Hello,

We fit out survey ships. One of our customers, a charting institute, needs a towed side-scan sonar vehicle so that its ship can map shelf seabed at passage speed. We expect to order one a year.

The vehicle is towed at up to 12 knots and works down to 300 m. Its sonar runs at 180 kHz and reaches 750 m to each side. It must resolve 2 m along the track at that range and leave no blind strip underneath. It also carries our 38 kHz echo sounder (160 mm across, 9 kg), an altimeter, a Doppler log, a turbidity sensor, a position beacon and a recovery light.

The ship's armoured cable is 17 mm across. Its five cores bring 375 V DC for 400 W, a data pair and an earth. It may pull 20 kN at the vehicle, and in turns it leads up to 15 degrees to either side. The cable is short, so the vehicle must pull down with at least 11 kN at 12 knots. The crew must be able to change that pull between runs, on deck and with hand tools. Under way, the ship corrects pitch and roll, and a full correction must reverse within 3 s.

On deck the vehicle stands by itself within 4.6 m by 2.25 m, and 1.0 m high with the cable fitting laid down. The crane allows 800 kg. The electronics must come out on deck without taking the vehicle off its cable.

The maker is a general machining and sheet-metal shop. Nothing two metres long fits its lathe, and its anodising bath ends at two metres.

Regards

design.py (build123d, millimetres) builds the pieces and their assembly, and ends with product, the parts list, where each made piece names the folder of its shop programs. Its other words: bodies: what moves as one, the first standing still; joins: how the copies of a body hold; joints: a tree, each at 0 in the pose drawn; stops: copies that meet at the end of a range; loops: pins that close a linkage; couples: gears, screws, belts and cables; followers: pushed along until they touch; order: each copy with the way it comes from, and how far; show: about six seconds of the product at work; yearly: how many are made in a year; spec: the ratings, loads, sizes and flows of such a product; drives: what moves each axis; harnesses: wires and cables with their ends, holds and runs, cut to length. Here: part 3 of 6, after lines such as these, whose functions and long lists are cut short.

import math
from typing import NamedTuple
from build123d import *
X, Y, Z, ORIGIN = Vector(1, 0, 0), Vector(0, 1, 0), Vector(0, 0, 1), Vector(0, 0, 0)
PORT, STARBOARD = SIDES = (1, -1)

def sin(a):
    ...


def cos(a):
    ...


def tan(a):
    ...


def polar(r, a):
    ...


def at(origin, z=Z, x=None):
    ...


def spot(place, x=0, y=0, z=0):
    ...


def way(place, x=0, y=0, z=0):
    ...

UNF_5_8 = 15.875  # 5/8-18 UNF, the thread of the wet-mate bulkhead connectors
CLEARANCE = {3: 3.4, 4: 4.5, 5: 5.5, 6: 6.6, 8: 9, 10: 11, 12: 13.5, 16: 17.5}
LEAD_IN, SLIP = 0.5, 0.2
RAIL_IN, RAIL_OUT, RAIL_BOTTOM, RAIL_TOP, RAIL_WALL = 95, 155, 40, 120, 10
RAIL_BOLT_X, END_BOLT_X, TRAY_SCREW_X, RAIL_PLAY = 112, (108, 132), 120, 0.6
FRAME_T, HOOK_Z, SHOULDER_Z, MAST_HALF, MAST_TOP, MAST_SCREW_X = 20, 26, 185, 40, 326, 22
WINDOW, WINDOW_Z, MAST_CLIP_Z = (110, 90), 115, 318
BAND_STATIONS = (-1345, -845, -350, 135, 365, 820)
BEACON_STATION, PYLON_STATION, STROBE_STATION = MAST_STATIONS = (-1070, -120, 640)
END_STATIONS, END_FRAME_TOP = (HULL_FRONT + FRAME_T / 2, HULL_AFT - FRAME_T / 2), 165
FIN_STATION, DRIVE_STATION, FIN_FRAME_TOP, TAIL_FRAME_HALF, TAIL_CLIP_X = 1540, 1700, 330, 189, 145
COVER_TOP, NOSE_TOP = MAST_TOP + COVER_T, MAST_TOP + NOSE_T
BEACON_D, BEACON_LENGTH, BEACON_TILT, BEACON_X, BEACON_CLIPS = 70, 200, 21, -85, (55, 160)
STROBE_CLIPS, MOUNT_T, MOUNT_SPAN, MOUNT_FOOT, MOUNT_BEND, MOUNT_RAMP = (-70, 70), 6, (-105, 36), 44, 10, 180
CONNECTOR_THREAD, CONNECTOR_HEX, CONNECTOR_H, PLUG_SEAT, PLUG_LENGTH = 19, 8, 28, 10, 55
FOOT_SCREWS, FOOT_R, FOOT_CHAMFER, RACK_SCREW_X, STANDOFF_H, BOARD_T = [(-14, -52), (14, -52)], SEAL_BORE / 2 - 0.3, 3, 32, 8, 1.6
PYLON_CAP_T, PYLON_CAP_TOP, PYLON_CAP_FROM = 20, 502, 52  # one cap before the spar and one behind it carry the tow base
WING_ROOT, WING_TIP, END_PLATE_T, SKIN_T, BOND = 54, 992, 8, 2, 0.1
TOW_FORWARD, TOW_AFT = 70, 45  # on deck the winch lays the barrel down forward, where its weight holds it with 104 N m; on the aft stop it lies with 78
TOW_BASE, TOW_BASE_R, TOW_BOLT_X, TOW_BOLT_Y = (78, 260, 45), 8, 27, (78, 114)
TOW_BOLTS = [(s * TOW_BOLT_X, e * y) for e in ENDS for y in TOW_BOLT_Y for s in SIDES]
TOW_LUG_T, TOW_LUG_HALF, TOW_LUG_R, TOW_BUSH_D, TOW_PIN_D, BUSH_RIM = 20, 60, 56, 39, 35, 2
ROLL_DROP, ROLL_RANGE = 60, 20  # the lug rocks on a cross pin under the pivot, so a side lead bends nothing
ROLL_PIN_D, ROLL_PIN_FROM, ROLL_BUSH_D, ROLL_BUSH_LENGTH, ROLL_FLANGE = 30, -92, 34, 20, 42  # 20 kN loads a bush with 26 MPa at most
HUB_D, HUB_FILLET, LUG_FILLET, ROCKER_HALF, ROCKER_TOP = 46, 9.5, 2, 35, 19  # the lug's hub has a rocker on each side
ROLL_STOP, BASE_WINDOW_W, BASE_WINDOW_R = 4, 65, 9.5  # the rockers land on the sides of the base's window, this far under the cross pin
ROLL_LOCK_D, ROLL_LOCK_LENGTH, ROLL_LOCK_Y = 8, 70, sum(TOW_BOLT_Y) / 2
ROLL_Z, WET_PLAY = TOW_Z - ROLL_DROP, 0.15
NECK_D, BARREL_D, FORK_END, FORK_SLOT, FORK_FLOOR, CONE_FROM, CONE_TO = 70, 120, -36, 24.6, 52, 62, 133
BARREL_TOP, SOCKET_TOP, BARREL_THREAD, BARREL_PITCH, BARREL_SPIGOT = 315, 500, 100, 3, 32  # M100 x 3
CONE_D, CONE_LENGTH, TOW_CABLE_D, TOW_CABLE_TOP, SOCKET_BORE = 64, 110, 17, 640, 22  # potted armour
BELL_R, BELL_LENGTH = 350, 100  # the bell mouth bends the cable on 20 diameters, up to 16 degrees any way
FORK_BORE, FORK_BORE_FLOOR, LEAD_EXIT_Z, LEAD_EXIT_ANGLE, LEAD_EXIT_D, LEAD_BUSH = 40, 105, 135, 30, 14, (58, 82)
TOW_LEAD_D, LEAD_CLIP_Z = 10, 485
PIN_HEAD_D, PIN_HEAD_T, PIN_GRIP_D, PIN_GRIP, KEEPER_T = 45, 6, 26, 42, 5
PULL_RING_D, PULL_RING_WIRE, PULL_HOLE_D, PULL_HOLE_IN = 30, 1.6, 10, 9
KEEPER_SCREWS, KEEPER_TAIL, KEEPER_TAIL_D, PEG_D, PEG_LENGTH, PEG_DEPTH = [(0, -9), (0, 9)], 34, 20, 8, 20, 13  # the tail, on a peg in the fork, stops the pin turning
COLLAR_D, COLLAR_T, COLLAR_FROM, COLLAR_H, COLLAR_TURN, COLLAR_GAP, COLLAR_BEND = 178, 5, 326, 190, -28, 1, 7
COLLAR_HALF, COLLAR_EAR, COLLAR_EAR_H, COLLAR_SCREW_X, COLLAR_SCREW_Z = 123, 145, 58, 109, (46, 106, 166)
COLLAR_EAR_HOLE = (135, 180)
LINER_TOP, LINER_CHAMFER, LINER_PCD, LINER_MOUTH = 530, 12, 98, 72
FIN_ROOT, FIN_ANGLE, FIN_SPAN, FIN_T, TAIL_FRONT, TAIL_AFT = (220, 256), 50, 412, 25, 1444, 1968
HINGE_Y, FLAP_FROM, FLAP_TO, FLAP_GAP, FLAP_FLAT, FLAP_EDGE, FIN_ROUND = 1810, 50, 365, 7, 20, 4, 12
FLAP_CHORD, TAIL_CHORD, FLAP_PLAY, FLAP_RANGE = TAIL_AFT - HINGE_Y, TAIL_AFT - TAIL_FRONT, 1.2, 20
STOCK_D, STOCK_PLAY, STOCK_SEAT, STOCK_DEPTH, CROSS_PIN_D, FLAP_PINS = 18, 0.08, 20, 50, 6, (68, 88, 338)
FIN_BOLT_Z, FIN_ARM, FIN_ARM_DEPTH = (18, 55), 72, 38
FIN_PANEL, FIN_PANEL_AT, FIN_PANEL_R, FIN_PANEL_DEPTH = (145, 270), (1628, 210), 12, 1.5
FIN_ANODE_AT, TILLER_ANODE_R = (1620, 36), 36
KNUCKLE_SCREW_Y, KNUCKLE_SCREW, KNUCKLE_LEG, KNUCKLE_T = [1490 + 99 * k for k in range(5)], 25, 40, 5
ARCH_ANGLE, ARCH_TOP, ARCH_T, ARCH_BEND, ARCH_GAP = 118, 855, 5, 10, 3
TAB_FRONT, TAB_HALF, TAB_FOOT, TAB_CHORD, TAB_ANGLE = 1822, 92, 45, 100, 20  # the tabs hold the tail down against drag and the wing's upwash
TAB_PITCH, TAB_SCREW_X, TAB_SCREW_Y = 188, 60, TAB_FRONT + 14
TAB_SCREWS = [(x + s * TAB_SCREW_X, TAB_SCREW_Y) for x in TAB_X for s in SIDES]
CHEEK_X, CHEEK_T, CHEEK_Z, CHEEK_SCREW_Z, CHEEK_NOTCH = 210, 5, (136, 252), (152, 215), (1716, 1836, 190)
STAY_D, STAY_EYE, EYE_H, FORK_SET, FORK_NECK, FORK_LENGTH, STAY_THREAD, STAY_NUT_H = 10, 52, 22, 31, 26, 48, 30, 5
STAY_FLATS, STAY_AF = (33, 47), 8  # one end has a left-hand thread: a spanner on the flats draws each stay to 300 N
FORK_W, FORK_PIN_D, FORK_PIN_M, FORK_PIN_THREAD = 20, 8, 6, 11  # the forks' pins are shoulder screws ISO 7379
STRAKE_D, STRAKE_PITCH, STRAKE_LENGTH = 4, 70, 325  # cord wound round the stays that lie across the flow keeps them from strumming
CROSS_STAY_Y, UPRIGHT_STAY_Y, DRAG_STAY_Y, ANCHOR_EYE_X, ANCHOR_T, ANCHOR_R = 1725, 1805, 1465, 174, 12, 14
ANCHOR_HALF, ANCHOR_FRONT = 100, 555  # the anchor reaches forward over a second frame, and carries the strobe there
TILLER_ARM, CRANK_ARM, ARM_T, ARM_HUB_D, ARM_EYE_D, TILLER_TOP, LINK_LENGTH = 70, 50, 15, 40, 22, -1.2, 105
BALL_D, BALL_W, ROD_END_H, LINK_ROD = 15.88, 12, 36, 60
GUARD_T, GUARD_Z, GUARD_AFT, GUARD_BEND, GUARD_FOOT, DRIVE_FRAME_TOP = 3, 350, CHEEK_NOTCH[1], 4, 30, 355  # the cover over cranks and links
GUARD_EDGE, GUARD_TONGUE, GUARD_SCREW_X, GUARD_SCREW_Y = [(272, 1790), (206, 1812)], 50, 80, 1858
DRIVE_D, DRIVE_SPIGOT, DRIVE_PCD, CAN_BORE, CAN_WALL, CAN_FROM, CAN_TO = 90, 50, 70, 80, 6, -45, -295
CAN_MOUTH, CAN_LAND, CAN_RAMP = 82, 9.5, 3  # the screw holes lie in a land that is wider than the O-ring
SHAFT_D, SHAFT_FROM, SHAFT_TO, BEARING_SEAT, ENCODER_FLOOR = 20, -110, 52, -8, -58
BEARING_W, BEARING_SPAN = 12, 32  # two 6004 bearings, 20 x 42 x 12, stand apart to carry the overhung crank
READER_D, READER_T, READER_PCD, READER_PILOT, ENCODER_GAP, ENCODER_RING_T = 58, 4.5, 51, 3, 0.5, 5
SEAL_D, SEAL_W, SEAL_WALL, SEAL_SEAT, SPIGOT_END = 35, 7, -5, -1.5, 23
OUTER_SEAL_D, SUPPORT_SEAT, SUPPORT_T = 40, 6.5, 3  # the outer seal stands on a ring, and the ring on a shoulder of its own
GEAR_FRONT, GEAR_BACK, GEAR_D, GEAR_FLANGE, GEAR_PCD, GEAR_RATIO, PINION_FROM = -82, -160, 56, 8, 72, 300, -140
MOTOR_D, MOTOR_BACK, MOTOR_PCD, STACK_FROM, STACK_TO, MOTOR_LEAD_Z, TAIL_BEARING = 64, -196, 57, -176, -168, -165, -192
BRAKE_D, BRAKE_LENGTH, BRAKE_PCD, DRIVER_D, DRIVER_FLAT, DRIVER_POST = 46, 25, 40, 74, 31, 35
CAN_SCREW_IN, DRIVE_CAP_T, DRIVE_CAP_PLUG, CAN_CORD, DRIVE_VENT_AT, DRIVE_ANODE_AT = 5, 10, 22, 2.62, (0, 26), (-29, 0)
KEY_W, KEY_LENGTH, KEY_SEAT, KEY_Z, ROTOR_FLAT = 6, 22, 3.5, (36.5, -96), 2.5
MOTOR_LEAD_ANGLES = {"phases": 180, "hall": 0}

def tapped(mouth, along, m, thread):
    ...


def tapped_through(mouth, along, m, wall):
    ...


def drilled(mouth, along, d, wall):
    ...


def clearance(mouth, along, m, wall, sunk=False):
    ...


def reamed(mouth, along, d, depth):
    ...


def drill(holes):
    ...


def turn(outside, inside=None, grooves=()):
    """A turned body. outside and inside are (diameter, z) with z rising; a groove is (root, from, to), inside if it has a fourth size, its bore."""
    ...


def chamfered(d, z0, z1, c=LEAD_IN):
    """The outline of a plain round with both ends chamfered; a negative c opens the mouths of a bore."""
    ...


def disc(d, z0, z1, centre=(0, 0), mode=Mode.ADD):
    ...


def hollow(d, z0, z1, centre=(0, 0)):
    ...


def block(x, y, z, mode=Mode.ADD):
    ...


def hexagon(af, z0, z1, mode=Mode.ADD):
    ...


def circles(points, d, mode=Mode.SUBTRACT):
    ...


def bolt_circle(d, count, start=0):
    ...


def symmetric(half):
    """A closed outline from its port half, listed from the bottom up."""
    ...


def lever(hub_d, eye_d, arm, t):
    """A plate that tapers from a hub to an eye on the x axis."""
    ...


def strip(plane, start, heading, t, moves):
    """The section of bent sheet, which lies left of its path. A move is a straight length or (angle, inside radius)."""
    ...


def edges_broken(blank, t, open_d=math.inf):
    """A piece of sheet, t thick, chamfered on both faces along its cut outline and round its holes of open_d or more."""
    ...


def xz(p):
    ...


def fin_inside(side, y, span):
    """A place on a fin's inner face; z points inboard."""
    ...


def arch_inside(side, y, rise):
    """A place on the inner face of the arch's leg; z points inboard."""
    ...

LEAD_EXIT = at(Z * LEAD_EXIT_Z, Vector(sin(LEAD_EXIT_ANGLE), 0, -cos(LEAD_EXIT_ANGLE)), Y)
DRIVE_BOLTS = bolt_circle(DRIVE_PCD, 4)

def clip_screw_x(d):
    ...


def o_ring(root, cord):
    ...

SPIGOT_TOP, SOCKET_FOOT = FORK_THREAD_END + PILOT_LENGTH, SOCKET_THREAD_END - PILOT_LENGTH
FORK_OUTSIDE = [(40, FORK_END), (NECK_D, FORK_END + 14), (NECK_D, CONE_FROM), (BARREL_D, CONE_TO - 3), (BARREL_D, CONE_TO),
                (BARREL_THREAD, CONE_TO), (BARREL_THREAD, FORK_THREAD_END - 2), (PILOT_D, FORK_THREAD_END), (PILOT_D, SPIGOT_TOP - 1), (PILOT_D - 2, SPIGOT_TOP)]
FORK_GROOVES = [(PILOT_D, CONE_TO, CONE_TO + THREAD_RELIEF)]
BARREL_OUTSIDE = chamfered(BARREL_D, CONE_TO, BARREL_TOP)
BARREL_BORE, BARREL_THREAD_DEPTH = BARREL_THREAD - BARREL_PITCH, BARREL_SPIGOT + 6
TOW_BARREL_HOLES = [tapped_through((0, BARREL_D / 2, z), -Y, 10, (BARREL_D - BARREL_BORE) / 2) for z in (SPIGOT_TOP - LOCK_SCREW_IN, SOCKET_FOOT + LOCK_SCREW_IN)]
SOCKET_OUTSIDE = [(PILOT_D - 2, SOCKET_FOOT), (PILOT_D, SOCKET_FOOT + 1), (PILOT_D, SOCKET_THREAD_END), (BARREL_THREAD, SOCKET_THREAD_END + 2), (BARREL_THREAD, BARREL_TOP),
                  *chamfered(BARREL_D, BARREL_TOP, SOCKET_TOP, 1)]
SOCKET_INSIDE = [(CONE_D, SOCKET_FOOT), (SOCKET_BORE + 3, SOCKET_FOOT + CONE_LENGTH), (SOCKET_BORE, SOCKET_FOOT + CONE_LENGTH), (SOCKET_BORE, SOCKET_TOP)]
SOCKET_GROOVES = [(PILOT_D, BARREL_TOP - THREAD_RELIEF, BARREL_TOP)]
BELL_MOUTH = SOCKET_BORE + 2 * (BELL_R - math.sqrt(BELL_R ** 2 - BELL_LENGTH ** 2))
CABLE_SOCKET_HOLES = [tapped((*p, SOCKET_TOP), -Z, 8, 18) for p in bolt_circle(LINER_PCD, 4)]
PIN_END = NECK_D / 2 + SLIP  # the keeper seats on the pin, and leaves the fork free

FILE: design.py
TOW_PIN_OUTSIDE = [(PIN_GRIP_D - 2, -PIN_END - PIN_HEAD_T - PIN_GRIP), (PIN_GRIP_D, 1 - PIN_END - PIN_HEAD_T - PIN_GRIP), (PIN_GRIP_D, -PIN_END - PIN_HEAD_T),
                   *chamfered(PIN_HEAD_D, -PIN_END - PIN_HEAD_T, -PIN_END), (TOW_PIN_D - WET_PLAY, -PIN_END), *chamfered(TOW_PIN_D - WET_PLAY, -PIN_END, PIN_END, 1)[2:]]
PULL_HOLE_Z = TOW_PIN_OUTSIDE[0][1] + PULL_HOLE_IN
TOW_PIN_HOLES = [*[tapped((*p, PIN_END), -Z, 8, 16) for p in KEEPER_SCREWS], drilled((0, PIN_GRIP_D / 2, PULL_HOLE_Z), -Y, PULL_HOLE_D, PIN_GRIP_D)]
TOW_FORK_HOLES = [drilled((NECK_D / 2, 0, KEEPER_TAIL), -X, PEG_D, PEG_DEPTH)]
LINER_D = COLLAR_D - 2 * COLLAR_T
LINER_FOOT, LINER_RIM = COLLAR_FROM - COLLAR_T, COLLAR_D - 4
LINER_OUTSIDE = [(LINER_RIM - 2, LINER_FOOT), (LINER_RIM, LINER_FOOT + 1), (LINER_RIM, LINER_TOP - LINER_CHAMFER), (LINER_RIM - 2 * LINER_CHAMFER, LINER_TOP)]
LINER_SEAT = (LINER_D, COLLAR_FROM - SLIP, COLLAR_FROM + COLLAR_H + SLIP)
LINER_INSIDE = [(BARREL_D + 2.5, LINER_FOOT), (BARREL_D + 0.5, LINER_FOOT + 1), (BARREL_D + 0.5, SOCKET_TOP), (LINER_MOUTH, SOCKET_TOP), (LINER_MOUTH, LINER_TOP)]
COLLAR_LINER_HOLES = [clearance((*p, LINER_TOP), -Z, 8, LINER_TOP - SOCKET_TOP) for p in bolt_circle(LINER_PCD, 4)]
COLLAR_HALF_HOLES = [*[clearance((s * COLLAR_SCREW_X, COLLAR_GAP / 2, z), Y, 8, COLLAR_T) for s in SIDES for z in COLLAR_SCREW_Z],
                     *[clearance((s * COLLAR_EAR_HOLE[0], COLLAR_GAP / 2, COLLAR_EAR_HOLE[1]), Y, 6, COLLAR_T) for s in SIDES]]
BASE_WINDOW_L, BASE_FLOOR, BASE_END = 2 * (TOW_LUG_HALF + BUSH_RIM + SLIP), PYLON_CAP_TOP - ROLL_Z, TOW_BASE[1] / 2  # the base's sizes count from the cross pin
BASE_TOP = BASE_FLOOR + TOW_BASE[2]
TOW_BASE_HOLES = [*[clearance((*p, BASE_TOP), -Z, 12, TOW_BASE[2]) for p in TOW_BOLTS], drilled((TOW_BASE[0] / 2, ROLL_LOCK_Y, 0), -X, ROLL_LOCK_D, TOW_BASE[0])]
ROLL_PIN_OUTSIDE = chamfered(ROLL_PIN_D - WET_PLAY, ROLL_PIN_FROM + 1, BASE_END, 1)
ROLL_PIN_HOLES = [drilled((ROLL_PIN_D / 2, 0, ROLL_LOCK_Y), -X, ROLL_LOCK_D, ROLL_PIN_D), tapped(Z * BASE_END, -Z, 8, 16)]  # a screw in its end draws it out


def make_tow_base():
    with BuildPart() as base:  # sunk between the pylon's plates, which shut in the spring pin that locks the cross pin
        with BuildSketch(Plane.XY.offset(BASE_FLOOR)):
            RectangleRounded(*TOW_BASE[:2], TOW_BASE_R)
            RectangleRounded(BASE_WINDOW_W, BASE_WINDOW_L, BASE_WINDOW_R, mode=Mode.SUBTRACT)
        extrude(amount=TOW_BASE[2])
        block((-TOW_BASE[0], TOW_BASE[0]), (-BASE_WINDOW_L / 2, BASE_WINDOW_L / 2), (-ROLL_STOP, BASE_TOP), Mode.SUBTRACT)
        with Locations(at(ORIGIN, Y)):
            hollow(ROLL_PIN_D, ROLL_PIN_FROM, BASE_END)
        drill(TOW_BASE_HOLES)
    return base.part


def make_roll_pin():
    with BuildPart() as pin:
        turn(ROLL_PIN_OUTSIDE)
        drill(ROLL_PIN_HOLES)
    return pin.part


def make_tow_lug():
    apex = polar(FORK_FLOOR / cos((TOW_FORWARD + TOW_AFT) / 2), 90 + (TOW_FORWARD - TOW_AFT) / 2)
    front, aft = [(FORK_FLOOR - TOW_LUG_HALF * sin(a)) / cos(a) for a in (TOW_FORWARD, TOW_AFT)]  # the floor of the fork lands on these two shoulders
    root, keel = ROCKER_TOP - ROLL_DROP, -ROLL_STOP / cos(ROLL_RANGE)
    with BuildPart() as lug:
        with BuildSketch(Plane.YZ) as outline:
            Polygon((-TOW_LUG_HALF, root), (TOW_LUG_HALF, root), (TOW_LUG_HALF, aft), (apex.X, apex.Y), (-TOW_LUG_HALF, front), align=None)
            fillet(outline.vertices().sort_by(Axis.Y)[-1], TOW_LUG_R)
            Circle(TOW_BUSH_D / 2, mode=Mode.SUBTRACT)
        extrude(amount=TOW_LUG_T / 2, both=True)
        with BuildSketch(Plane(Z * -ROLL_DROP, X, -Y)) as hub:
            tip = keel + ROCKER_HALF * tan(ROLL_RANGE)
            Polygon((0, keel), (ROCKER_HALF, tip), (ROCKER_HALF, ROCKER_TOP), (-ROCKER_HALF, ROCKER_TOP), (-ROCKER_HALF, tip), align=None)
            Circle(HUB_D / 2)
            with Locations((0, ROCKER_TOP + HUB_D / 2)):
                Rectangle(HUB_D, HUB_D, mode=Mode.SUBTRACT)
            fillet([v for v in hub.vertices() if 1 < v.Y < tip - 1], HUB_FILLET)
            Circle(ROLL_BUSH_D / 2, mode=Mode.SUBTRACT)
        extrude(amount=TOW_LUG_HALF, both=True)
        fillet([e for e in lug.edges().filter_by(Axis.Y) if abs(e.center().X) < TOW_LUG_T and abs(e.center().Z - root) < 0.1], LUG_FILLET)
    return lug.part


def flanged_bush(bore, d, length, flange, rim):
    with BuildPart() as bush:
        turn([(d - 0.6, rim - length), (d, rim - length + 0.8), (d, 0), (flange, 0), (flange, rim)], [(bore, rim - length), (bore, rim)])
    return bush.part


def make_tow_bush():
    return flanged_bush(TOW_PIN_D, TOW_BUSH_D + 0.06, 11.5, 47, BUSH_RIM)


def make_roll_bush():
    return flanged_bush(ROLL_PIN_D, ROLL_BUSH_D + 0.06, ROLL_BUSH_LENGTH, ROLL_FLANGE, BUSH_RIM)

def make_tow_fork():
    with BuildPart() as fork:
        turn(FORK_OUTSIDE, grooves=FORK_GROOVES)
        hollow(FORK_BORE, FORK_BORE_FLOOR, SPIGOT_TOP)
        block((-FORK_SLOT / 2, FORK_SLOT / 2), (-NECK_D, NECK_D), (FORK_END, FORK_FLOOR), Mode.SUBTRACT)
        with Locations(at(ORIGIN, X)):
            hollow(TOW_PIN_D, -NECK_D, NECK_D)
        with Locations(LEAD_EXIT):
            hollow(LEAD_EXIT_D, 0, BARREL_D)
        drill(TOW_FORK_HOLES)
    return fork.part


def make_lead_bush():
    return make_ring(TOW_LEAD_D, LEAD_EXIT_D - BOND, LEAD_BUSH[1] - LEAD_BUSH[0])


def make_tow_barrel():
    low, high = CONE_TO + BARREL_THREAD_DEPTH, BARREL_TOP - BARREL_THREAD_DEPTH
    mouths = chamfered(BARREL_THREAD, CONE_TO, BARREL_TOP, -LEAD_IN)
    with BuildPart() as barrel:
        turn(BARREL_OUTSIDE, [*mouths[:2], (BARREL_THREAD, low), (BARREL_BORE, low), (BARREL_BORE, high), (BARREL_THREAD, high), *mouths[2:]])
        drill(TOW_BARREL_HOLES)
    return barrel.part


def make_cable_socket():
    with BuildPart() as socket:
        turn(SOCKET_OUTSIDE, SOCKET_INSIDE, SOCKET_GROOVES)
        with BuildSketch(Plane.XZ):
            with BuildLine():
                flare = RadiusArc((SOCKET_BORE / 2, SOCKET_TOP - BELL_LENGTH), (BELL_MOUTH / 2, SOCKET_TOP), BELL_R)
                Polyline(flare @ 1, (0, SOCKET_TOP), (0, SOCKET_TOP - BELL_LENGTH), flare @ 0)
            make_face()
        revolve(axis=Axis.Z, mode=Mode.SUBTRACT)
        drill(CABLE_SOCKET_HOLES)
    return socket.part


def make_armour_cone():
    with BuildPart() as cone:
        turn([*SOCKET_INSIDE[:2], (TOW_CABLE_D, SOCKET_FOOT + CONE_LENGTH), (TOW_CABLE_D, TOW_CABLE_TOP)])
    return cone.part


def make_tow_pin():
    with BuildPart() as pin:
        turn(TOW_PIN_OUTSIDE)
        drill(TOW_PIN_HOLES)
    return pin.part


def make_pin_keeper():
    with BuildPart() as keeper:
        lever(PIN_HEAD_D, KEEPER_TAIL_D, KEEPER_TAIL, KEEPER_T)
        hollow(PEG_D + 0.5, 0, KEEPER_T, (KEEPER_TAIL, 0))
        for p in KEEPER_SCREWS:
            hollow(CLEARANCE[8], 0, KEEPER_T, p)
    return keeper.part


def make_pull_ring():
    return o_ring(PULL_RING_D - PULL_RING_WIRE, PULL_RING_WIRE)


def make_collar_liner():
    with BuildPart() as liner:
        turn(LINER_OUTSIDE, LINER_INSIDE, [LINER_SEAT])
        drill(COLLAR_LINER_HOLES)
    return liner.part


def make_collar_half():
    reach = COLLAR_D / 2 + COLLAR_BEND
    angle = math.degrees(math.acos((COLLAR_GAP / 2 + COLLAR_T + COLLAR_BEND) / reach))
    flange = COLLAR_EAR - reach * sin(angle)
    with BuildPart() as half:
        extrude(strip(Plane.XY, (-COLLAR_EAR, COLLAR_GAP / 2), 0, COLLAR_T, [flange, (angle, COLLAR_BEND), (-2 * angle, LINER_D / 2), (angle, COLLAR_BEND), flange]), COLLAR_H, dir=Z)
        with BuildSketch(Plane.XZ):
            with Locations(*[(s * (COLLAR_HALF + COLLAR_EAR_H / 2), 0) for s in SIDES]):
                RectangleRounded(COLLAR_EAR_H, 2 * (COLLAR_H - COLLAR_EAR_H), 15)
        extrude(amount=-COLLAR_D, mode=Mode.SUBTRACT)
        fillet([e for e in half.edges().filter_by(Axis.Y) if abs(e.center().X) > COLLAR_EAR - 1], 6)
        drill(COLLAR_HALF_HOLES)
    return half.part


def make_ring_nut():
    with BuildPart() as nut:
        with Locations(at(Z * 20, Y)):
            Torus(14, 4)
        turn([(20, 0), (18, 9)])
        hollow(8, 0, 14)
    return nut.part


# ---------------------------------------------------------------- tail
FLAP_ROOT, FLAP_TIP = FLAP_FROM + FLAP_PLAY, FLAP_TO - FLAP_PLAY
TILLER_PIN = TILLER_TOP - ARM_T / 2
FIN_FACE_HOLES = [*[clearance((FIN_T / 2, y - HINGE_Y, z), -X, 10, FIN_T) for y in (FIN_STATION, DRIVE_STATION) for z in FIN_BOLT_Z],
                  *[clearance((FIN_T / 2, y - HINGE_Y, FIN_SPAN + ARCH_GAP - KNUCKLE_SCREW), -X, 5, FIN_T) for y in KNUCKLE_SCREW_Y],
                  tapped_through((FIN_T / 2, FIN_ANODE_AT[0] - HINGE_Y, FIN_ANODE_AT[1]), -X, 6, FIN_T)]
FIN_HINGE_HOLES = [reamed(ORIGIN, Z, STOCK_SEAT, FLAP_FROM + 2), reamed(Z * FIN_SPAN, -Z, STOCK_SEAT, FIN_SPAN - FLAP_TO + 2)]
FLAP_HOLES = [reamed(Z * FLAP_ROOT, Z, STOCK_D, STOCK_DEPTH + 1), reamed(Z * FLAP_TIP, -Z, STOCK_D, STOCK_DEPTH + 1),
              *[drilled((-FIN_T / 2, 0, z), X, CROSS_PIN_D, FIN_T) for z in FLAP_PINS]]
FLAP_STOCK_OUTSIDE = chamfered(STOCK_D - STOCK_PLAY, TILLER_TOP - ARM_T - 3, FLAP_ROOT + STOCK_DEPTH, 1)
FLAP_STOCK_HOLES = [drilled((STOCK_D / 2, 0, z), -X, CROSS_PIN_D, STOCK_D) for z in (TILLER_PIN, *FLAP_PINS[:2])]
FLAP_PINTLE_OUTSIDE = chamfered(STOCK_D - STOCK_PLAY, FLAP_TIP - STOCK_DEPTH, FIN_SPAN - 4, 1)
FLAP_PINTLE_HOLES = [drilled((STOCK_D / 2, 0, FLAP_PINS[2]), -X, CROSS_PIN_D, STOCK_D)]
TILLER_HOLES = [reamed(Z * ARM_T, -Z, STOCK_D, ARM_T + 2), tapped_through((TILLER_ARM, 0, ARM_T), -Z, 8, ARM_T), tapped_through((TILLER_ANODE_R, 0, ARM_T), -Z, 6, ARM_T),
                drilled((0, ARM_HUB_D / 2, ARM_T / 2), -Y, CROSS_PIN_D, ARM_HUB_D)]
CRANK_HOLES = [reamed(Z * ARM_T, -Z, SHAFT_D, ARM_T + 2), tapped_through((CRANK_ARM, 0, ARM_T), -Z, 8, ARM_T), tapped_through((-ARM_HUB_D / 2, 0, ARM_T / 2), X, 6, (ARM_HUB_D - SHAFT_D) / 2)]
KEYWAY_TOP = SHAFT_D / 2 + 2.8  # DIN 6885 keyway for a 6 x 6 key
KNUCKLE_HOLES = [tapped_through(p.position, way(p, z=1), 5, KNUCKLE_T) for y in KNUCKLE_SCREW_Y
                 for p in (fin_inside(PORT, y - KNUCKLE_SCREW_Y[2], FIN_SPAN + ARCH_GAP - KNUCKLE_SCREW), arch_inside(PORT, y - KNUCKLE_SCREW_Y[2], KNUCKLE_SCREW))]
ANCHOR_STATIONS = (STROBE_STATION, BAND_STATIONS[-1])
STAY_ANCHOR_HOLES = [*[clearance((s * MAST_SCREW_X, y, ANCHOR_T), -Z, 6, ANCHOR_T) for s in SIDES for y in ANCHOR_STATIONS],
                     *[tapped_through((s * ANCHOR_EYE_X, ANCHOR_STATIONS[1], ANCHOR_T), -Z, 8, ANCHOR_T) for s in SIDES],
                     *[tapped_through((BEACON_X + clip_screw_x(BEACON_D), STROBE_STATION + y, ANCHOR_T), -Z, 5, ANCHOR_T) for y in STROBE_CLIPS]]
STAYS = [("Cross stay", arch_inside(PORT, CROSS_STAY_Y, STAY_EYE), arch_inside(STARBOARD, CROSS_STAY_Y, STAY_EYE)),
         ("Upright stay", at((0, UPRIGHT_STAY_Y, ARCH_TOP), -Z), Pos(0, DRIVE_STATION, DRIVE_FRAME_TOP)),
         *[("Drag stay", arch_inside(s, DRAG_STAY_Y, STAY_EYE), Pos(s * ANCHOR_EYE_X, BAND_STATIONS[-1], COVER_TOP + ANCHOR_T)) for s in SIDES]]
ARCH_EYES = [STAYS[0][2], *[seat for _, seat, _ in STAYS]]
STAY_LENGTH = {name: round((spot(a, z=EYE_H) - spot(b, z=EYE_H)).length - 2 * FORK_SET) for name, a, b in STAYS}


def make_fin():
    with BuildPart() as fin:
        with BuildSketch():
            with Locations((0, FLAP_CHORD - TAIL_CHORD / 2)):
                RectangleRounded(FIN_T, TAIL_CHORD, FIN_ROUND)
        extrude(amount=FIN_SPAN)
        with BuildSketch(Plane.YZ):
            with Locations((FLAP_CHORD - FIN_T / 2 - FLAP_GAP, (FLAP_FROM + FLAP_TO) / 2)):
                RectangleRounded(2 * FLAP_CHORD, FLAP_TO - FLAP_FROM, FLAP_GAP - 0.5)
        extrude(amount=FIN_T, both=True, mode=Mode.SUBTRACT)
        for s in SIDES:
            with BuildSketch(Plane.YZ.offset(s * FIN_T / 2)):
                with Locations((FIN_PANEL_AT[0] - HINGE_Y, FIN_PANEL_AT[1])):
                    RectangleRounded(*FIN_PANEL, FIN_PANEL_R)
            extrude(amount=-s * FIN_PANEL_DEPTH, mode=Mode.SUBTRACT)
        drill(FIN_FACE_HOLES + FIN_HINGE_HOLES)
    return fin.part


def make_flap():
    with BuildPart() as flap:
        with BuildSketch(Plane.XY.offset(FLAP_ROOT)) as section:
            symmetric([(FIN_T / 2, -FIN_T / 2), (FIN_T / 2, FLAP_FLAT), (FLAP_EDGE / 2, FLAP_CHORD)])
            fillet(section.vertices().group_by(Axis.Y)[0], FIN_ROUND)
        extrude(amount=FLAP_TIP - FLAP_ROOT)
        drill(FLAP_HOLES)
    return flap.part


def make_flap_stock():
    with BuildPart() as stock:
        turn(FLAP_STOCK_OUTSIDE)
        drill(FLAP_STOCK_HOLES)
    return stock.part


def make_flap_pintle():
    with BuildPart() as pintle:
        turn(FLAP_PINTLE_OUTSIDE)
        drill(FLAP_PINTLE_HOLES)
    return pintle.part


def make_hinge_bush():
    return flanged_bush(STOCK_D + 0.15, STOCK_SEAT + 0.08, 17, 26, 1)  # pressed in, the bore closes to 18.07 (E10), which leaves the stock 0.15 of play


def make_spring_pin(length, d=CROSS_PIN_D):
    with BuildPart() as pin:  # as driven and without its slit; free, it is half a millimetre thicker
        turn(chamfered(d, -length / 2, length / 2, 0.4), [(0.6 * d, -length / 2), (0.6 * d, length / 2)])
    return pin.part


def make_grooved_pin(d, length):
    with BuildPart() as pin:
        turn([*chamfered(d + 0.08, 0, length / 2)[:3], (d, length / 2), *chamfered(d, 0, length)[2:]])
    return pin.part


def make_tiller():
    with BuildPart() as tiller:
        lever(ARM_HUB_D, ARM_EYE_D, TILLER_ARM, ARM_T)
        drill(TILLER_HOLES)
    return tiller.part


def make_crank():
    with BuildPart() as crank:
        lever(ARM_HUB_D, ARM_EYE_D, CRANK_ARM, ARM_T)
        drill(CRANK_HOLES)
        block((0, KEYWAY_TOP), (-KEY_W / 2, KEY_W / 2), (0, ARM_T), Mode.SUBTRACT)
    return crank.part


def make_rod_end():
    with BuildPart() as eye:
        with Locations(at(ORIGIN, Y)):
            disc(22, -4.5, 4.5)
        turn([(12.5, -ROD_END_H), (12.5, -17), (8, -13), (8, -9)])
        hexagon(14, -ROD_END_H, 5 - ROD_END_H)
        hollow(8, -ROD_END_H, 16 - ROD_END_H)
        Sphere(BALL_D / 2 + 0.03, mode=Mode.SUBTRACT)
    return eye.part


def make_rod_end_ball():
    with BuildPart() as ball:
        Sphere(BALL_D / 2)
        Box(2 * BALL_D, 2 * BALL_D, BALL_W, mode=Mode.INTERSECT)
        hollow(8, -BALL_W, BALL_W)
    return ball.part


def make_link_rod():
    with BuildPart() as rod:
        turn(chamfered(8, -LINK_ROD, 0))
    return rod.part


def make_knuckle():
    angle = ARCH_ANGLE - FIN_ANGLE
    leg = KNUCKLE_LEG - (ARCH_BEND + KNUCKLE_T) * tan(angle / 2)
    with BuildPart() as knuckle:
        start = xz(fin_inside(PORT, 0, FIN_SPAN + ARCH_GAP - KNUCKLE_LEG).position)
        extrude(strip(Plane.XZ, start, FIN_ANGLE, KNUCKLE_T, [leg, (angle, ARCH_BEND), leg]), KNUCKLE_SCREW_Y[2] - KNUCKLE_SCREW_Y[0] + KNUCKLE_SCREW, both=True)
        drill(KNUCKLE_HOLES)
    return knuckle.part


def tail_arch_blank():
    foot, angle = arch_inside(STARBOARD, 0, 0).position, 180 - ARCH_ANGLE
    slant, corner = (ARCH_TOP - foot.Z) / sin(angle), ARCH_BEND * tan(angle / 2)
    moves = [slant - corner, (-angle, ARCH_BEND), 2 * (-foot.X - slant * cos(angle) - corner), (-angle, ARCH_BEND), slant - corner]
    with BuildPart() as arch:
        extrude(strip(Plane.XZ.offset(-TAIL_FRONT), xz(foot), angle, ARCH_T, moves), TAIL_CHORD, dir=Y)
        drill([clearance(p.position, way(p, z=-1), 8, ARCH_T) for p in ARCH_EYES])
        drill([drilled(p.position, way(p, z=-1), 6.5, ARCH_T) for p in [arch_inside(s, y, KNUCKLE_SCREW) for s in SIDES for y in KNUCKLE_SCREW_Y]])
        drill([clearance((*p, ARCH_TOP), Z, 6, ARCH_T) for p in TAB_SCREWS])
    return arch.part


def make_tail_arch():
    return edges_broken(tail_arch_blank(), ARCH_T)


TRIM_TAB_HOLES = [clearance((s * TAB_SCREW_X, TAB_SCREW_Y, ARCH_T), -Z, 6, ARCH_T) for s in SIDES]


def trim_tab_blank():
    with BuildPart() as tab:
        extrude(strip(Plane.YZ, (TAB_FRONT, 0), 0, ARCH_T, [TAB_FOOT, (TAB_ANGLE, ARCH_BEND), TAB_CHORD]), TAB_HALF, both=True)
        fillet([e for e in tab.edges() if abs(e.length - ARCH_T) < 0.01 and e.center().Y > TAB_FRONT + TAB_CHORD], 20)
        drill(TRIM_TAB_HOLES)
    return tab.part


def make_trim_tab():
    return edges_broken(trim_tab_blank(), ARCH_T)


GUARD_SEATS = [Pos(s * x, y, z + GUARD_T) for s in SIDES for x, y, z in ((GUARD_SCREW_X, DRIVE_STATION, GUARD_Z), (TRAY_SCREW_X, GUARD_SCREW_Y, RAIL_TOP))]


def linkage_cover_blank():
    (wide, _), (narrow, _) = GUARD_EDGE
    front, edge, corner = DRIVE_STATION - FRAME_T / 2, DRIVE_STATION + FRAME_T / 2 + 1, GUARD_BEND + GUARD_T
    outer, inner = [GUARD_SCREW_X + s * GUARD_TONGUE / 2 for s in SIDES]
    moves = [GUARD_AFT - GUARD_BEND - front, (-90, GUARD_BEND), GUARD_Z - GUARD_BEND - RAIL_TOP - corner, (90, GUARD_BEND), GUARD_FOOT]
    with BuildPart() as cover:
        extrude(strip(Plane.YZ, (front, GUARD_Z), 0, GUARD_T, moves), wide, both=True)
        with BuildSketch():
            symmetric([(inner, edge), (inner, front), (outer, front), (outer, edge), (wide, edge), *GUARD_EDGE, (narrow, GUARD_AFT + corner + GUARD_FOOT)])
        extrude(amount=DRIVE_FRAME_TOP, dir=Z, mode=Mode.INTERSECT)
        drill([drilled(p.position, -Z, 7.5, GUARD_T) for p in GUARD_SEATS])
    return cover.part


def make_linkage_cover():
    return edges_broken(linkage_cover_blank(), GUARD_T)


CHEEK_SCREWS = [(FIN_STATION, CHEEK_SCREW_Z[1]), (DRIVE_STATION, CHEEK_SCREW_Z[1]), (END_STATIONS[1], CHEEK_SCREW_Z[0])]


def tail_cheek_blank():
    (low, high), (front, aft, floor) = CHEEK_Z, CHEEK_NOTCH
    with BuildPart() as cheek:
        with BuildSketch(Plane.YZ) as outline:
            Polygon((TAIL_FRONT, low), (TAIL_AFT + 1, low), (TAIL_AFT + 1, high), (aft, high), (aft, floor), (front, floor), (front, high), (TAIL_FRONT, high), align=None)
            fillet(outline.vertices(), 6)
            circles([*CHEEK_SCREWS, (FIN_STATION, CHEEK_SCREW_Z[0]), (DRIVE_STATION, CHEEK_SCREW_Z[0])], CLEARANCE[6])
        extrude(amount=CHEEK_T / 2, both=True)
    return cheek.part


def make_tail_cheek():
    return edges_broken(tail_cheek_blank(), CHEEK_T)


def stay_anchor_blank():
    with BuildPart() as anchor:
        with BuildSketch() as outline:
            half, aft = ANCHOR_EYE_X + ANCHOR_R, ANCHOR_STATIONS[1] + ANCHOR_R
            symmetric([(ANCHOR_HALF, ANCHOR_FRONT), (ANCHOR_HALF, STROBE_STATION), (half, aft - 2 * ANCHOR_R), (half, aft)])
            fillet(outline.vertices(), ANCHOR_R)
        extrude(amount=ANCHOR_T, dir=Z)
        drill(STAY_ANCHOR_HOLES)
    return anchor.part


def make_stay_anchor():
    return edges_broken(stay_anchor_blank(), ANCHOR_T)


def stay(name):
    with BuildPart() as rod:
        disc(STAY_D, -STAY_LENGTH[name] / 2, STAY_LENGTH[name] / 2)
        for s in SIDES:  # the flats mark the left-hand end
            block((s * STAY_AF / 2, s * STAY_D), (-STAY_D, STAY_D), [STAY_LENGTH[name] / 2 - z for z in STAY_FLATS], Mode.SUBTRACT)
    return rod.part


def make_cross_stay():
    return stay("Cross stay")


def make_upright_stay():
    return stay("Upright stay")


def make_strake_cord():
    with BuildPart() as cord:
        with BuildLine():
            lay = Helix(STRAKE_PITCH, STRAKE_LENGTH, (STAY_D + STRAKE_D) / 2)
        with BuildSketch(Plane(lay @ 0, z_dir=lay % 0)):
            Circle(STRAKE_D / 2)
        sweep(path=lay, is_frenet=True)
    return cord.part


def make_drag_stay():
    return stay("Drag stay")


def make_stay_eye():
    with BuildPart() as eye:
        with BuildSketch(Plane.XZ):
            circles([(0, EYE_H)], 20, Mode.ADD)
            symmetric([(6, 0), (6, EYE_H)])
            circles([(0, EYE_H)], FORK_PIN_D + 0.1)
        extrude(amount=5, both=True)
        disc(18, 0, 3)
        disc(8, -16, 0)
    return eye.part


def make_stay_fork():
    with BuildPart() as fork:
        block((-10, 10), (-FORK_W / 2, FORK_W / 2), (-11, FORK_NECK))
        fillet(fork.edges().filter_by(Axis.Y).group_by(Axis.Z)[0], 8)
        disc(18, FORK_NECK, FORK_LENGTH)
        block((-10, 10), (-5.4, 5.4), (-11, 18), Mode.SUBTRACT)
        hollow(STAY_D, FORK_NECK, FORK_LENGTH)
        with Locations(at(ORIGIN, Y)):
            hollow(FORK_PIN_D + 0.1, -FORK_W / 2, FORK_W / 2)
    return fork.part


def make_fork_screw():
    tip = -FORK_W - FORK_PIN_THREAD
    with BuildPart() as screw:  # fork and eye bear on its ground shoulder
        turn([*chamfered(FORK_PIN_M, tip, 0)[:2], (FORK_PIN_M, -FORK_W), (FORK_PIN_D - 0.02, -FORK_W), (FORK_PIN_D - 0.02, 0), (13, 0), (13, 5), (12, 5.5)])
        hexagon(4, 2, 5.5, Mode.SUBTRACT)
    return screw.part


# ---------------------------------------------------------------- flap drive
BEARING_BACK = BEARING_SEAT - BEARING_SPAN - BEARING_W
BEARING_SPACER_OUTSIDE = chamfered(25, BEARING_BACK + BEARING_W, BEARING_SEAT - BEARING_W, 0.3)  # between the inner rings; it passes the sea's thrust to the rear bearing
BEARING_SPACER_INSIDE = chamfered(SHAFT_D + 0.1, BEARING_BACK + BEARING_W, BEARING_SEAT - BEARING_W, -0.3)
OUTER_SEAL_SEAT = SUPPORT_SEAT + SUPPORT_T
SEAL_CLIP = OUTER_SEAL_SEAT + SEAL_W + 0.1
SEAL_SUPPORT_OUTSIDE = chamfered(OUTER_SEAL_D - 0.1, SUPPORT_SEAT, OUTER_SEAL_SEAT)  # 30 bar put 2.8 kN on it: 18 MPa on its shoulder
SEAL_SUPPORT_INSIDE = [(SHAFT_D + 0.6, SUPPORT_SEAT), (SHAFT_D + 0.6, OUTER_SEAL_SEAT)]
ENCODER_SEAT = ENCODER_FLOOR - READER_T - ENCODER_GAP
READER_SCREWS = bolt_circle(READER_PCD, 2)


def can_plug(tip, shoulder):
    """The outline of what enters either end of the can."""
    step = shoulder - CAN_LAND + LEAD_IN
    return [(CAN_BORE - 1.08, tip), (CAN_BORE - 0.08, tip + 1), (CAN_BORE - 0.08, step - 1), (CAN_MOUTH - 0.1, step), (CAN_MOUTH - 0.1, shoulder)]


def can_mouth(end, inward, depth):
    """The outline of the can's bore from one end: land, 18 degree lead-in and seal bore."""
    steps = [(CAN_MOUTH + 1, 0), (CAN_MOUTH, LEAD_IN), (CAN_MOUTH, CAN_LAND), (CAN_BORE, CAN_LAND + CAN_RAMP), (CAN_BORE, depth), (DRIVE_D - 2 * CAN_WALL, depth + 2)]
    return [(d, end + inward * z) for d, z in steps[::inward]]


DRIVE_NOSE_OUTSIDE = [*can_plug(GEAR_FRONT, CAN_FROM), *chamfered(DRIVE_D, CAN_FROM, 0), (DRIVE_SPIGOT, 0), (DRIVE_SPIGOT, SPIGOT_END - 1), (DRIVE_SPIGOT - 2, SPIGOT_END)]
DRIVE_NOSE_INSIDE = [(63, GEAR_FRONT), (62, GEAR_FRONT + LEAD_IN), (62, ENCODER_FLOOR - READER_PILOT - 2), (READER_D + 0.05, ENCODER_FLOOR - READER_PILOT), (READER_D + 0.05, ENCODER_FLOOR),
                     (43, ENCODER_FLOOR), (42, ENCODER_FLOOR + LEAD_IN), (42, BEARING_SEAT),
                     (31, BEARING_SEAT), (31, SEAL_WALL), (SHAFT_D + 1, SEAL_WALL), (SHAFT_D + 1, SEAL_SEAT),  # this wall backs the inner seal
                     (SEAL_D, SEAL_SEAT), (SEAL_D, SUPPORT_SEAT - 1), (SEAL_D + 0.8, SUPPORT_SEAT), (OUTER_SEAL_D, SUPPORT_SEAT), (OUTER_SEAL_D, SPIGOT_END - 1), (OUTER_SEAL_D + 0.8, SPIGOT_END)]
DRIVE_NOSE_GROOVES = [(75.8, CAN_FROM - 17.6, CAN_FROM - 14), (44.5, BEARING_BACK - 1.85, BEARING_BACK, 42), (42.5, SEAL_CLIP, SEAL_CLIP + 1.85, OUTER_SEAL_D)]  # O-ring; two DIN 472 circlips
CAN_SCREW_WAYS = [polar(1, a) for a in (45, 135, 225, 315)]
DRIVE_NOSE_HOLES = [*[tapped((*p, 0), -Z, 8, 17) for p in DRIVE_BOLTS], *[tapped((*p, GEAR_FRONT), Z, 4, 10) for p in bolt_circle(GEAR_PCD, 4, 45)],
                    *[tapped((*p, ENCODER_FLOOR), Z, 3, 7) for p in READER_SCREWS], *[tapped(v * CAN_MOUTH / 2 + Z * (CAN_FROM - CAN_SCREW_IN), -v, 4, 9) for v in CAN_SCREW_WAYS]]
CAN_INSIDE = [*can_mouth(CAN_TO, 1, DRIVE_CAP_PLUG + 1), *can_mouth(CAN_FROM, -1, 53)]
CAN_OUTSIDE = chamfered(DRIVE_D, CAN_TO, CAN_FROM)
DRIVE_CAN_HOLES = [clearance(v * DRIVE_D / 2 + Z * z, -v, 4, CAN_WALL) for z in (CAN_FROM - CAN_SCREW_IN, CAN_TO + CAN_SCREW_IN) for v in CAN_SCREW_WAYS]
DRIVE_CAP_OUTSIDE = [*can_plug(-DRIVE_CAP_PLUG, 0), *chamfered(DRIVE_D, 0, DRIVE_CAP_T)]
DRIVE_CAP_GROOVES = [(75.8, -17.6, -14)]
DRIVE_CAP_HOLES = [tapped(Z * DRIVE_CAP_T, -Z, UNF_5_8, CONNECTOR_THREAD + 3)._replace(depth=DRIVE_CAP_T + DRIVE_CAP_PLUG + 1),
                   tapped((*DRIVE_VENT_AT, DRIVE_CAP_T), -Z, 12, 16)._replace(depth=DRIVE_CAP_T + DRIVE_CAP_PLUG + 1), tapped((*DRIVE_ANODE_AT, DRIVE_CAP_T), -Z, 6, 14),
                   *[tapped(v * CAN_MOUTH / 2 - Z * CAN_SCREW_IN, -v, 4, 9) for v in CAN_SCREW_WAYS]]
DRIVE_CAP = at(Z * CAN_TO, -Z, X)
OUTPUT_SHAFT_OUTSIDE = [(SHAFT_D - 2, SHAFT_FROM), (SHAFT_D - 0.02, SHAFT_FROM + 1), (SHAFT_D - 0.02, BEARING_BACK - 1.2), (SHAFT_D + 0.01, BEARING_BACK - 0.2),
                        (SHAFT_D + 0.01, BEARING_SEAT), (25, BEARING_SEAT), (25, SEAL_WALL - 0.5),  # bearing seat k5
                        (SHAFT_D - 0.03, SEAL_WALL - 0.5), (SHAFT_D - 0.03, SHAFT_TO - 2.5), (SHAFT_D - 2.3, SHAFT_TO)]
OUTPUT_SHAFT_GROOVES = [(19, BEARING_BACK - 1.3, BEARING_BACK)]  # DIN 471 circlip
ENCODER_SPACER_OUTSIDE = chamfered(25, ENCODER_SEAT, BEARING_BACK - 1.2, 0.3)  # stands on the circlip, and sets the ring's gap
ENCODER_SPACER_INSIDE = chamfered(SHAFT_D + 0.05, ENCODER_SEAT, BEARING_BACK - 1.2, -0.3)
MOTOR_HOUSING_OUTSIDE = chamfered(MOTOR_D, MOTOR_BACK, GEAR_BACK)
MOTOR_HOUSING_INSIDE = [(16, MOTOR_BACK), (16, TAIL_BEARING), (22, TAIL_BEARING), (22, TAIL_BEARING + 6.5), (23, TAIL_BEARING + 7), (47.5, TAIL_BEARING + 7), (47.5, STACK_FROM),
                        (50.05, STACK_FROM), (50.05, GEAR_BACK - LEAD_IN), (51.05, GEAR_BACK)]
MOTOR_SCREWS, BRAKE_SCREWS, DRIVER_POSTS = bolt_circle(MOTOR_PCD, 3, 30), bolt_circle(BRAKE_PCD, 3, 60), bolt_circle(MOTOR_PCD, 3, 90)
MOTOR_HOUSING_HOLES = [*[clearance((*p, z), Z * e, 3, 18) for p in MOTOR_SCREWS for z, e in ((MOTOR_BACK, 1), (GEAR_BACK, -1))],
                       *[tapped_through((*p, MOTOR_BACK), Z, 3, 11) for p in BRAKE_SCREWS], *[tapped((*p, MOTOR_BACK), Z, 3, 8) for p in DRIVER_POSTS],
                       *[drilled(polar(MOTOR_D / 2, a) + Z * MOTOR_LEAD_Z, -polar(1, a), 6, 8) for a in MOTOR_LEAD_ANGLES.values()]]
ROTOR_END = MOTOR_BACK - 12
ROTOR_SHAFT_OUTSIDE = [(5, ROTOR_END), (5.98, ROTOR_END + LEAD_IN), (5.98, TAIL_BEARING), (8.007, TAIL_BEARING), (8.007, TAIL_BEARING + 7.1), (11, TAIL_BEARING + 7.1), (11, STACK_FROM - 2),
                       (29, STACK_FROM - 2), (29, STACK_FROM), (25.97, STACK_FROM), (25.97, STACK_TO), (24.97, STACK_TO + LEAD_IN), (11, STACK_TO + LEAD_IN), (11, GEAR_BACK),
                       (8.007, GEAR_BACK), (8.007, GEAR_BACK + 7), (5.98, GEAR_BACK + 7), (5.98, PINION_FROM - 1.5), (5, PINION_FROM - 1)]  # bearing seats k5
ROTOR_FLATS = [(ROTOR_END, MOTOR_BACK - 1), (GEAR_BACK + 7.5, PINION_FROM - 1)]
DRIVER = at(Z * (MOTOR_BACK - DRIVER_POST), -Z, -X)


def make_drive_nose():
    with BuildPart() as nose:
        turn(DRIVE_NOSE_OUTSIDE, DRIVE_NOSE_INSIDE, DRIVE_NOSE_GROOVES)
        drill(DRIVE_NOSE_HOLES)
    return nose.part


def make_drive_can():
    with BuildPart() as can:
        turn(CAN_OUTSIDE, CAN_INSIDE)
        drill(DRIVE_CAN_HOLES)
    return can.part


def make_drive_cap():
    with BuildPart() as cap:
        turn(DRIVE_CAP_OUTSIDE, grooves=DRIVE_CAP_GROOVES)
        drill(DRIVE_CAP_HOLES)
    return cap.part

def make_can_o_ring():
    return o_ring(DRIVE_CAP_GROOVES[0][0], CAN_CORD)


def key_place(z):
    return at((SHAFT_D / 2 - KEY_SEAT, 0, z), X, Z)


def make_shaft_key():
    with BuildPart() as key:
        with BuildSketch():
            SlotOverall(KEY_LENGTH, KEY_W)
        extrude(amount=KEY_W)
    return key.part


def make_output_shaft():
    with BuildPart() as shaft:
        turn(OUTPUT_SHAFT_OUTSIDE, grooves=OUTPUT_SHAFT_GROOVES)
        for z in KEY_Z:
            with BuildSketch(Plane(key_place(z))):
                SlotOverall(KEY_LENGTH + SLIP, KEY_W)
            extrude(amount=KEY_W, mode=Mode.SUBTRACT)
    return shaft.part


def make_ring(bore, d, width):
    """A plain ring: a washer, a sleeve, one ring of a ball bearing or of an encoder, or a rotor."""
    with BuildPart() as ring:
        disc(d, 0, width)
        hollow(bore, 0, width)
    return ring.part


def make_circlip(bore, d, t, lug_r, gap):
    lugs = [(math.sqrt(lug_r ** 2 - (gap / 2 + 1.8) ** 2), s * (gap / 2 + 1.8)) for s in SIDES]
    with BuildPart() as clip:
        with BuildSketch():
            Circle(d / 2)
            Circle(bore / 2, mode=Mode.SUBTRACT)
            circles(lugs, 4, Mode.ADD)
            circles(lugs, 2)
            Rectangle(d, gap, align=(Align.MIN, Align.CENTER), mode=Mode.SUBTRACT)
        extrude(amount=t)
    return clip.part


def make_shaft_seal(d):
    with BuildPart() as seal:
        turn([(d + 0.15, 0), (d + 0.15, SEAL_W), (d - 3, SEAL_W), (d - 3, 2), (25, 2), (24, 6.5)], [(22, 0), (22, 3), (SHAFT_D - 0.1, 5), (21, 6.5)])
    return seal.part


def make_seal_support():
    with BuildPart() as ring:
        turn(SEAL_SUPPORT_OUTSIDE, SEAL_SUPPORT_INSIDE)
    return ring.part


def make_bearing_spacer():
    with BuildPart() as spacer:
        turn(BEARING_SPACER_OUTSIDE, BEARING_SPACER_INSIDE)
    return spacer.part


def make_encoder_reader():
    with BuildPart() as reader:
        add(make_ring(28, READER_D, READER_T))
        for p in READER_SCREWS:
            hollow(CLEARANCE[3], 0, READER_T, p)
    return reader.part


def make_encoder_spacer():
    with BuildPart() as spacer:
        turn(ENCODER_SPACER_OUTSIDE, ENCODER_SPACER_INSIDE)
    return spacer.part


def make_gearhead():
    with BuildPart() as case:
        turn([(50, GEAR_BACK - 2), (50, GEAR_BACK), (MOTOR_D, GEAR_BACK), (MOTOR_D, GEAR_BACK + 12), (GEAR_D, GEAR_BACK + 12), (GEAR_D, GEAR_FRONT - GEAR_FLANGE),
              (79, GEAR_FRONT - GEAR_FLANGE), (79, GEAR_FRONT), (61.95, GEAR_FRONT), (61.95, GEAR_FRONT + 2)],
             [(22, GEAR_BACK - 2), (22, GEAR_BACK + 7), (14.1, GEAR_BACK + 7), (14.1, PINION_FROM), (36.1, PINION_FROM), (36.1, GEAR_FRONT + 2)])
        block((-6, 6), (22, DRIVE_D), (GEAR_FRONT - GEAR_FLANGE, GEAR_FRONT + 2), Mode.SUBTRACT)  # way for the encoder's lead
        for p in bolt_circle(GEAR_PCD, 4, 45):
            hollow(CLEARANCE[4], GEAR_FRONT - GEAR_FLANGE, GEAR_FRONT, p)
        for p in MOTOR_SCREWS:
            hollow(3, GEAR_BACK, GEAR_BACK + 11, p)
    return case.part


def make_gearhead_output():
    with BuildPart() as hub:
        disc(36, PINION_FROM + 0.1, GEAR_FRONT)
        hollow(SHAFT_D, SHAFT_FROM - SLIP, GEAR_FRONT)
        block((0, KEYWAY_TOP), (-KEY_W / 2, KEY_W / 2), (SHAFT_FROM, GEAR_FRONT), Mode.SUBTRACT)
    return hub.part


def flatted_hub(d, z0, z1):
    with BuildPart() as hub:
        disc(d, z0, z1)
        hollow(6, z0, z1)
        block((ROTOR_FLAT, 4), (-2, 2), (z0, z1))
    return hub.part


def make_gearhead_input():
    return flatted_hub(14, GEAR_BACK + 7.5, PINION_FROM)


def make_motor_housing():
    with BuildPart() as housing:
        turn(MOTOR_HOUSING_OUTSIDE, MOTOR_HOUSING_INSIDE)
        drill(MOTOR_HOUSING_HOLES)
    return housing.part


def make_stator():
    with BuildPart() as stator:
        disc(50, STACK_FROM, STACK_TO)
        disc(45, STACK_FROM - 6.5, STACK_TO + 4.5)
        hollow(35, STACK_FROM - 6.5, STACK_TO + 4.5)
    return stator.part


def make_rotor_shaft():
    with BuildPart() as shaft:
        turn(ROTOR_SHAFT_OUTSIDE)
        for span in ROTOR_FLATS:
            block((ROTOR_FLAT, 4), (-4, 4), span, Mode.SUBTRACT)
    return shaft.part


def make_brake():
    with BuildPart() as body:
        disc(BRAKE_D, MOTOR_BACK - BRAKE_LENGTH, MOTOR_BACK)
        hollow(12, MOTOR_BACK - BRAKE_LENGTH, MOTOR_BACK)
        hollow(33, MOTOR_BACK - 8.1, MOTOR_BACK - 1.9)
        for p in BRAKE_SCREWS:
            hollow(CLEARANCE[3], MOTOR_BACK - BRAKE_LENGTH, MOTOR_BACK, p)
    return body.part


def make_brake_disc():
    return flatted_hub(32, MOTOR_BACK - 8, MOTOR_BACK - 2)


def make_driver_board():
    with BuildPart() as board:
        with BuildSketch():
            Circle(DRIVER_D / 2)
            Rectangle(2 * DRIVER_FLAT, DRIVE_D, mode=Mode.INTERSECT)  # the leads pass the two flats
            circles(DRIVER_POSTS, 3.2)
        extrude(amount=BOARD_T)
    return board.part


# ---------------------------------------------------------------- screws and nuts, all A4 stainless
# A screw that has no lock nut, spring washer or toothed washer has a locking patch to DIN 267-28
CAP_SCREW, BUTTON, SUNK, HEX_BOLT, SET_SCREW = "ISO4762", "ISO7380", "ISO10642", "ISO4017", "ISO4026"
CAP_HEAD = {3: (5.5, 2.5), 4: (7, 3), 6: (10, 5), 8: (13, 6), 10: (16, 8)}  # head, key
BUTTON_HEAD = {4: (7.6, 2.5), 5: (9.5, 3), 6: (10.5, 4), 8: (14, 5), 10: (17.5, 6)}
HEX_HEAD = {6: 10, 10: 16, 12: 18}
SCREWS = {
    "Rail bolt": (CAP_SCREW, 10, 30), "End frame bolt": (CAP_SCREW, 8, 25), "Skid screw": (SUNK, 8, 50), "Belly screw": (BUTTON, 6, 20), "Sensor screw": (BUTTON, 5, 20),
    "Tray screw": (CAP_SCREW, 6, 16), "Sounder screw": (CAP_SCREW, 8, 20), "Anode screw": (CAP_SCREW, 6, 25), "Tail anode screw": (CAP_SCREW, 6, 30),
    "Trim screw": (CAP_SCREW, 8, 30), "Array screw": (SUNK, 6, 20), "Arc bolt": (CAP_SCREW, 8, 30), "Fairing screw": (BUTTON, 6, 16), "Cover screw": (BUTTON, 6, 12),
    "Tongue screw": (BUTTON, 6, 40), "Mount screw": (BUTTON, 6, 20), "Clip screw": (BUTTON, 5, 12), "Lead clip screw": (BUTTON, 5, 10), "Cap screw": (CAP_SCREW, 6, 30),
    "Foot screw": (CAP_SCREW, 6, 30), "Earth screw": (CAP_SCREW, 4, 8), "Rack screw": (BUTTON, 6, 16), "Board screw": (CAP_SCREW, 3, 6), "Unit screw": (CAP_SCREW, 3, 6),
    "Band anchor screw": (CAP_SCREW, 8, 40), "Band tension screw": (CAP_SCREW, 8, 70), "Pylon bolt": (HEX_BOLT, 10, 30), "Edge screw": (BUTTON, 4, 10),
    "Skin screw": (BUTTON, 4, 10), "Spar screw": (BUTTON, 8, 45), "End plate screw": (BUTTON, 6, 20), "Jack screw": (HEX_BOLT, 12, 100), "Tow bolt": (HEX_BOLT, 12, 60),
    "Barrel set screw": (SET_SCREW, 10, 12), "Keeper screw": (BUTTON, 8, 20), "Liner screw": (BUTTON, 8, 45), "Collar screw": (CAP_SCREW, 8, 20),
    "Fin bolt": (BUTTON, 10, 45), "Fin tip screw": (BUTTON, 5, 30), "Arch screw": (BUTTON, 5, 10), "Tab screw": (BUTTON, 6, 20), "Cheek screw": (BUTTON, 6, 16),
    "Anchor screw": (CAP_SCREW, 6, 30), "Rod end bolt": (CAP_SCREW, 8, 25), "Crank set screw": (SET_SCREW, 6, 10),
    "Drive bolt": (CAP_SCREW, 8, 35), "Can screw": (BUTTON, 4, 12), "Gearhead screw": (CAP_SCREW, 4, 16), "Motor screw": (CAP_SCREW, 3, 45),
    "Brake screw": (CAP_SCREW, 3, 30), "Driver screw": (CAP_SCREW, 3, 6), "Reader screw": (CAP_SCREW, 3, 10), "Button anode screw": (CAP_SCREW, 6, 25),
    "Blanking screw": (BUTTON, 5, 8), "Deck screw": (HEX_BOLT, 6, 16), "Cleat screw": (BUTTON, 6, 16), "Chin screw": (BUTTON, 5, 20),
}
WASHERS = {  # what is bought, bore, outside, thickness, and the screws whose heads bear on it
    "Sensor washer": ("large washer ISO 7093 M5", 5.3, 15, 1, ["Sensor screw"]),
    "Cover washer": ("large washer ISO 7093 M6", 6.4, 18, 1.6, ["Belly screw", "Tongue screw", "Fairing screw", "Cover screw", "Deck screw"]),
    "Liner washer": ("large washer ISO 7093 M8", 8.4, 24, 2, ["Liner screw"]),
    "Earth washer": ("toothed washer DIN 6798 M4", 4.3, 8, 0.5, ["Earth screw"]),
    "Bonding washer": ("toothed washer DIN 6798 M6", 6.4, 11, 0.7, ["Anode screw", "Tail anode screw", "Button anode screw", "Foot screw", "Rack screw"]),
    "Keeper washer": ("spring washer DIN 7980 M8", 8.1, 12.7, 2, ["Keeper screw"]),
    "Index washer": ("spring washer DIN 7980 M20", 20.2, 30.6, 4.5, ["Index bolt"]),
}


def make_washer(name):
    return make_ring(*WASHERS[name][1:4])  # spring washers and toothed washers are pressed flat, without slit or teeth


def make_screw(name):
    standard, m, length = SCREWS[name]
    shank = [(0.85 * m, -length), (m, 0.08 * m - length)]
    with BuildPart() as screw:
        if standard == CAP_SCREW:
            head, key = CAP_HEAD[m]
            turn([*shank, (m, 0), (head, 0), (head, 0.9 * m), (0.9 * head, m)])
            hexagon(key, 0.45 * m, m, Mode.SUBTRACT)
        elif standard == BUTTON:
            head, key = BUTTON_HEAD[m]
            turn([*shank, (m, 0), (head, 0), (head, 0.08 * m), (0.85 * head, 0.3 * m), (0.5 * head, 0.55 * m)])
            hexagon(key, 0.2 * m, m, Mode.SUBTRACT)
        elif standard == SUNK:
            turn([*shank, (m, -0.62 * m), (2.24 * m, 0)])
            hexagon(BUTTON_HEAD[m][1], -0.44 * m, 0, Mode.SUBTRACT)
        elif standard == HEX_BOLT:
            turn([*shank, (m, 0)])
            hexagon(HEX_HEAD[m], 0, 0.625 * m)
        else:
            turn([*shank, (m, 0)])
            hexagon(m / 2, -m / 2, 0, Mode.SUBTRACT)
    return screw.part


def make_nut(m, af, height, insert=0):
    with BuildPart() as nut:
        hexagon(af, 0, height)
        if insert:
            turn([(0.94 * af, height), (0.8 * af, height + insert)])
        hollow(m, 0, height + insert)
    return nut.part


# ---------------------------------------------------------------- where each copy stands
def both(group_place, *inner):
    """The same places in the port and in the starboard group."""
    return [group_place(s) * p for s in SIDES for p in inner or [Pos()]]


def points(flat, z=0):
    return [Pos(*p, z) for p in flat]


def under(flat, z):
    return [at((*p, z), -Z) for p in flat]


def on_mast(y, z):
    return [Pos(s * MAST_SCREW_X, y, z) for s in SIDES]


def stay_end(seat, other):
    """The eye on a seat, and the fork on it that points at the other seat's eye."""
    run, out = (spot(other, z=EYE_H) - spot(seat, z=EYE_H)).normalized(), way(seat, z=1)
    pin = out.cross(run).normalized()
    pin *= 1 if pin.dot(Vector(0.1, 0.2, 1)) > 0 else -1
    return at(seat.position, out, pin.cross(out)), at(spot(seat, z=EYE_H), run, pin.cross(run))


def mast_clips(side, d, stations):
    return [at((side * MAST_HALF, y, MAST_CLIP_Z - clip_screw_x(d)), X * side, Z) for y in stations]
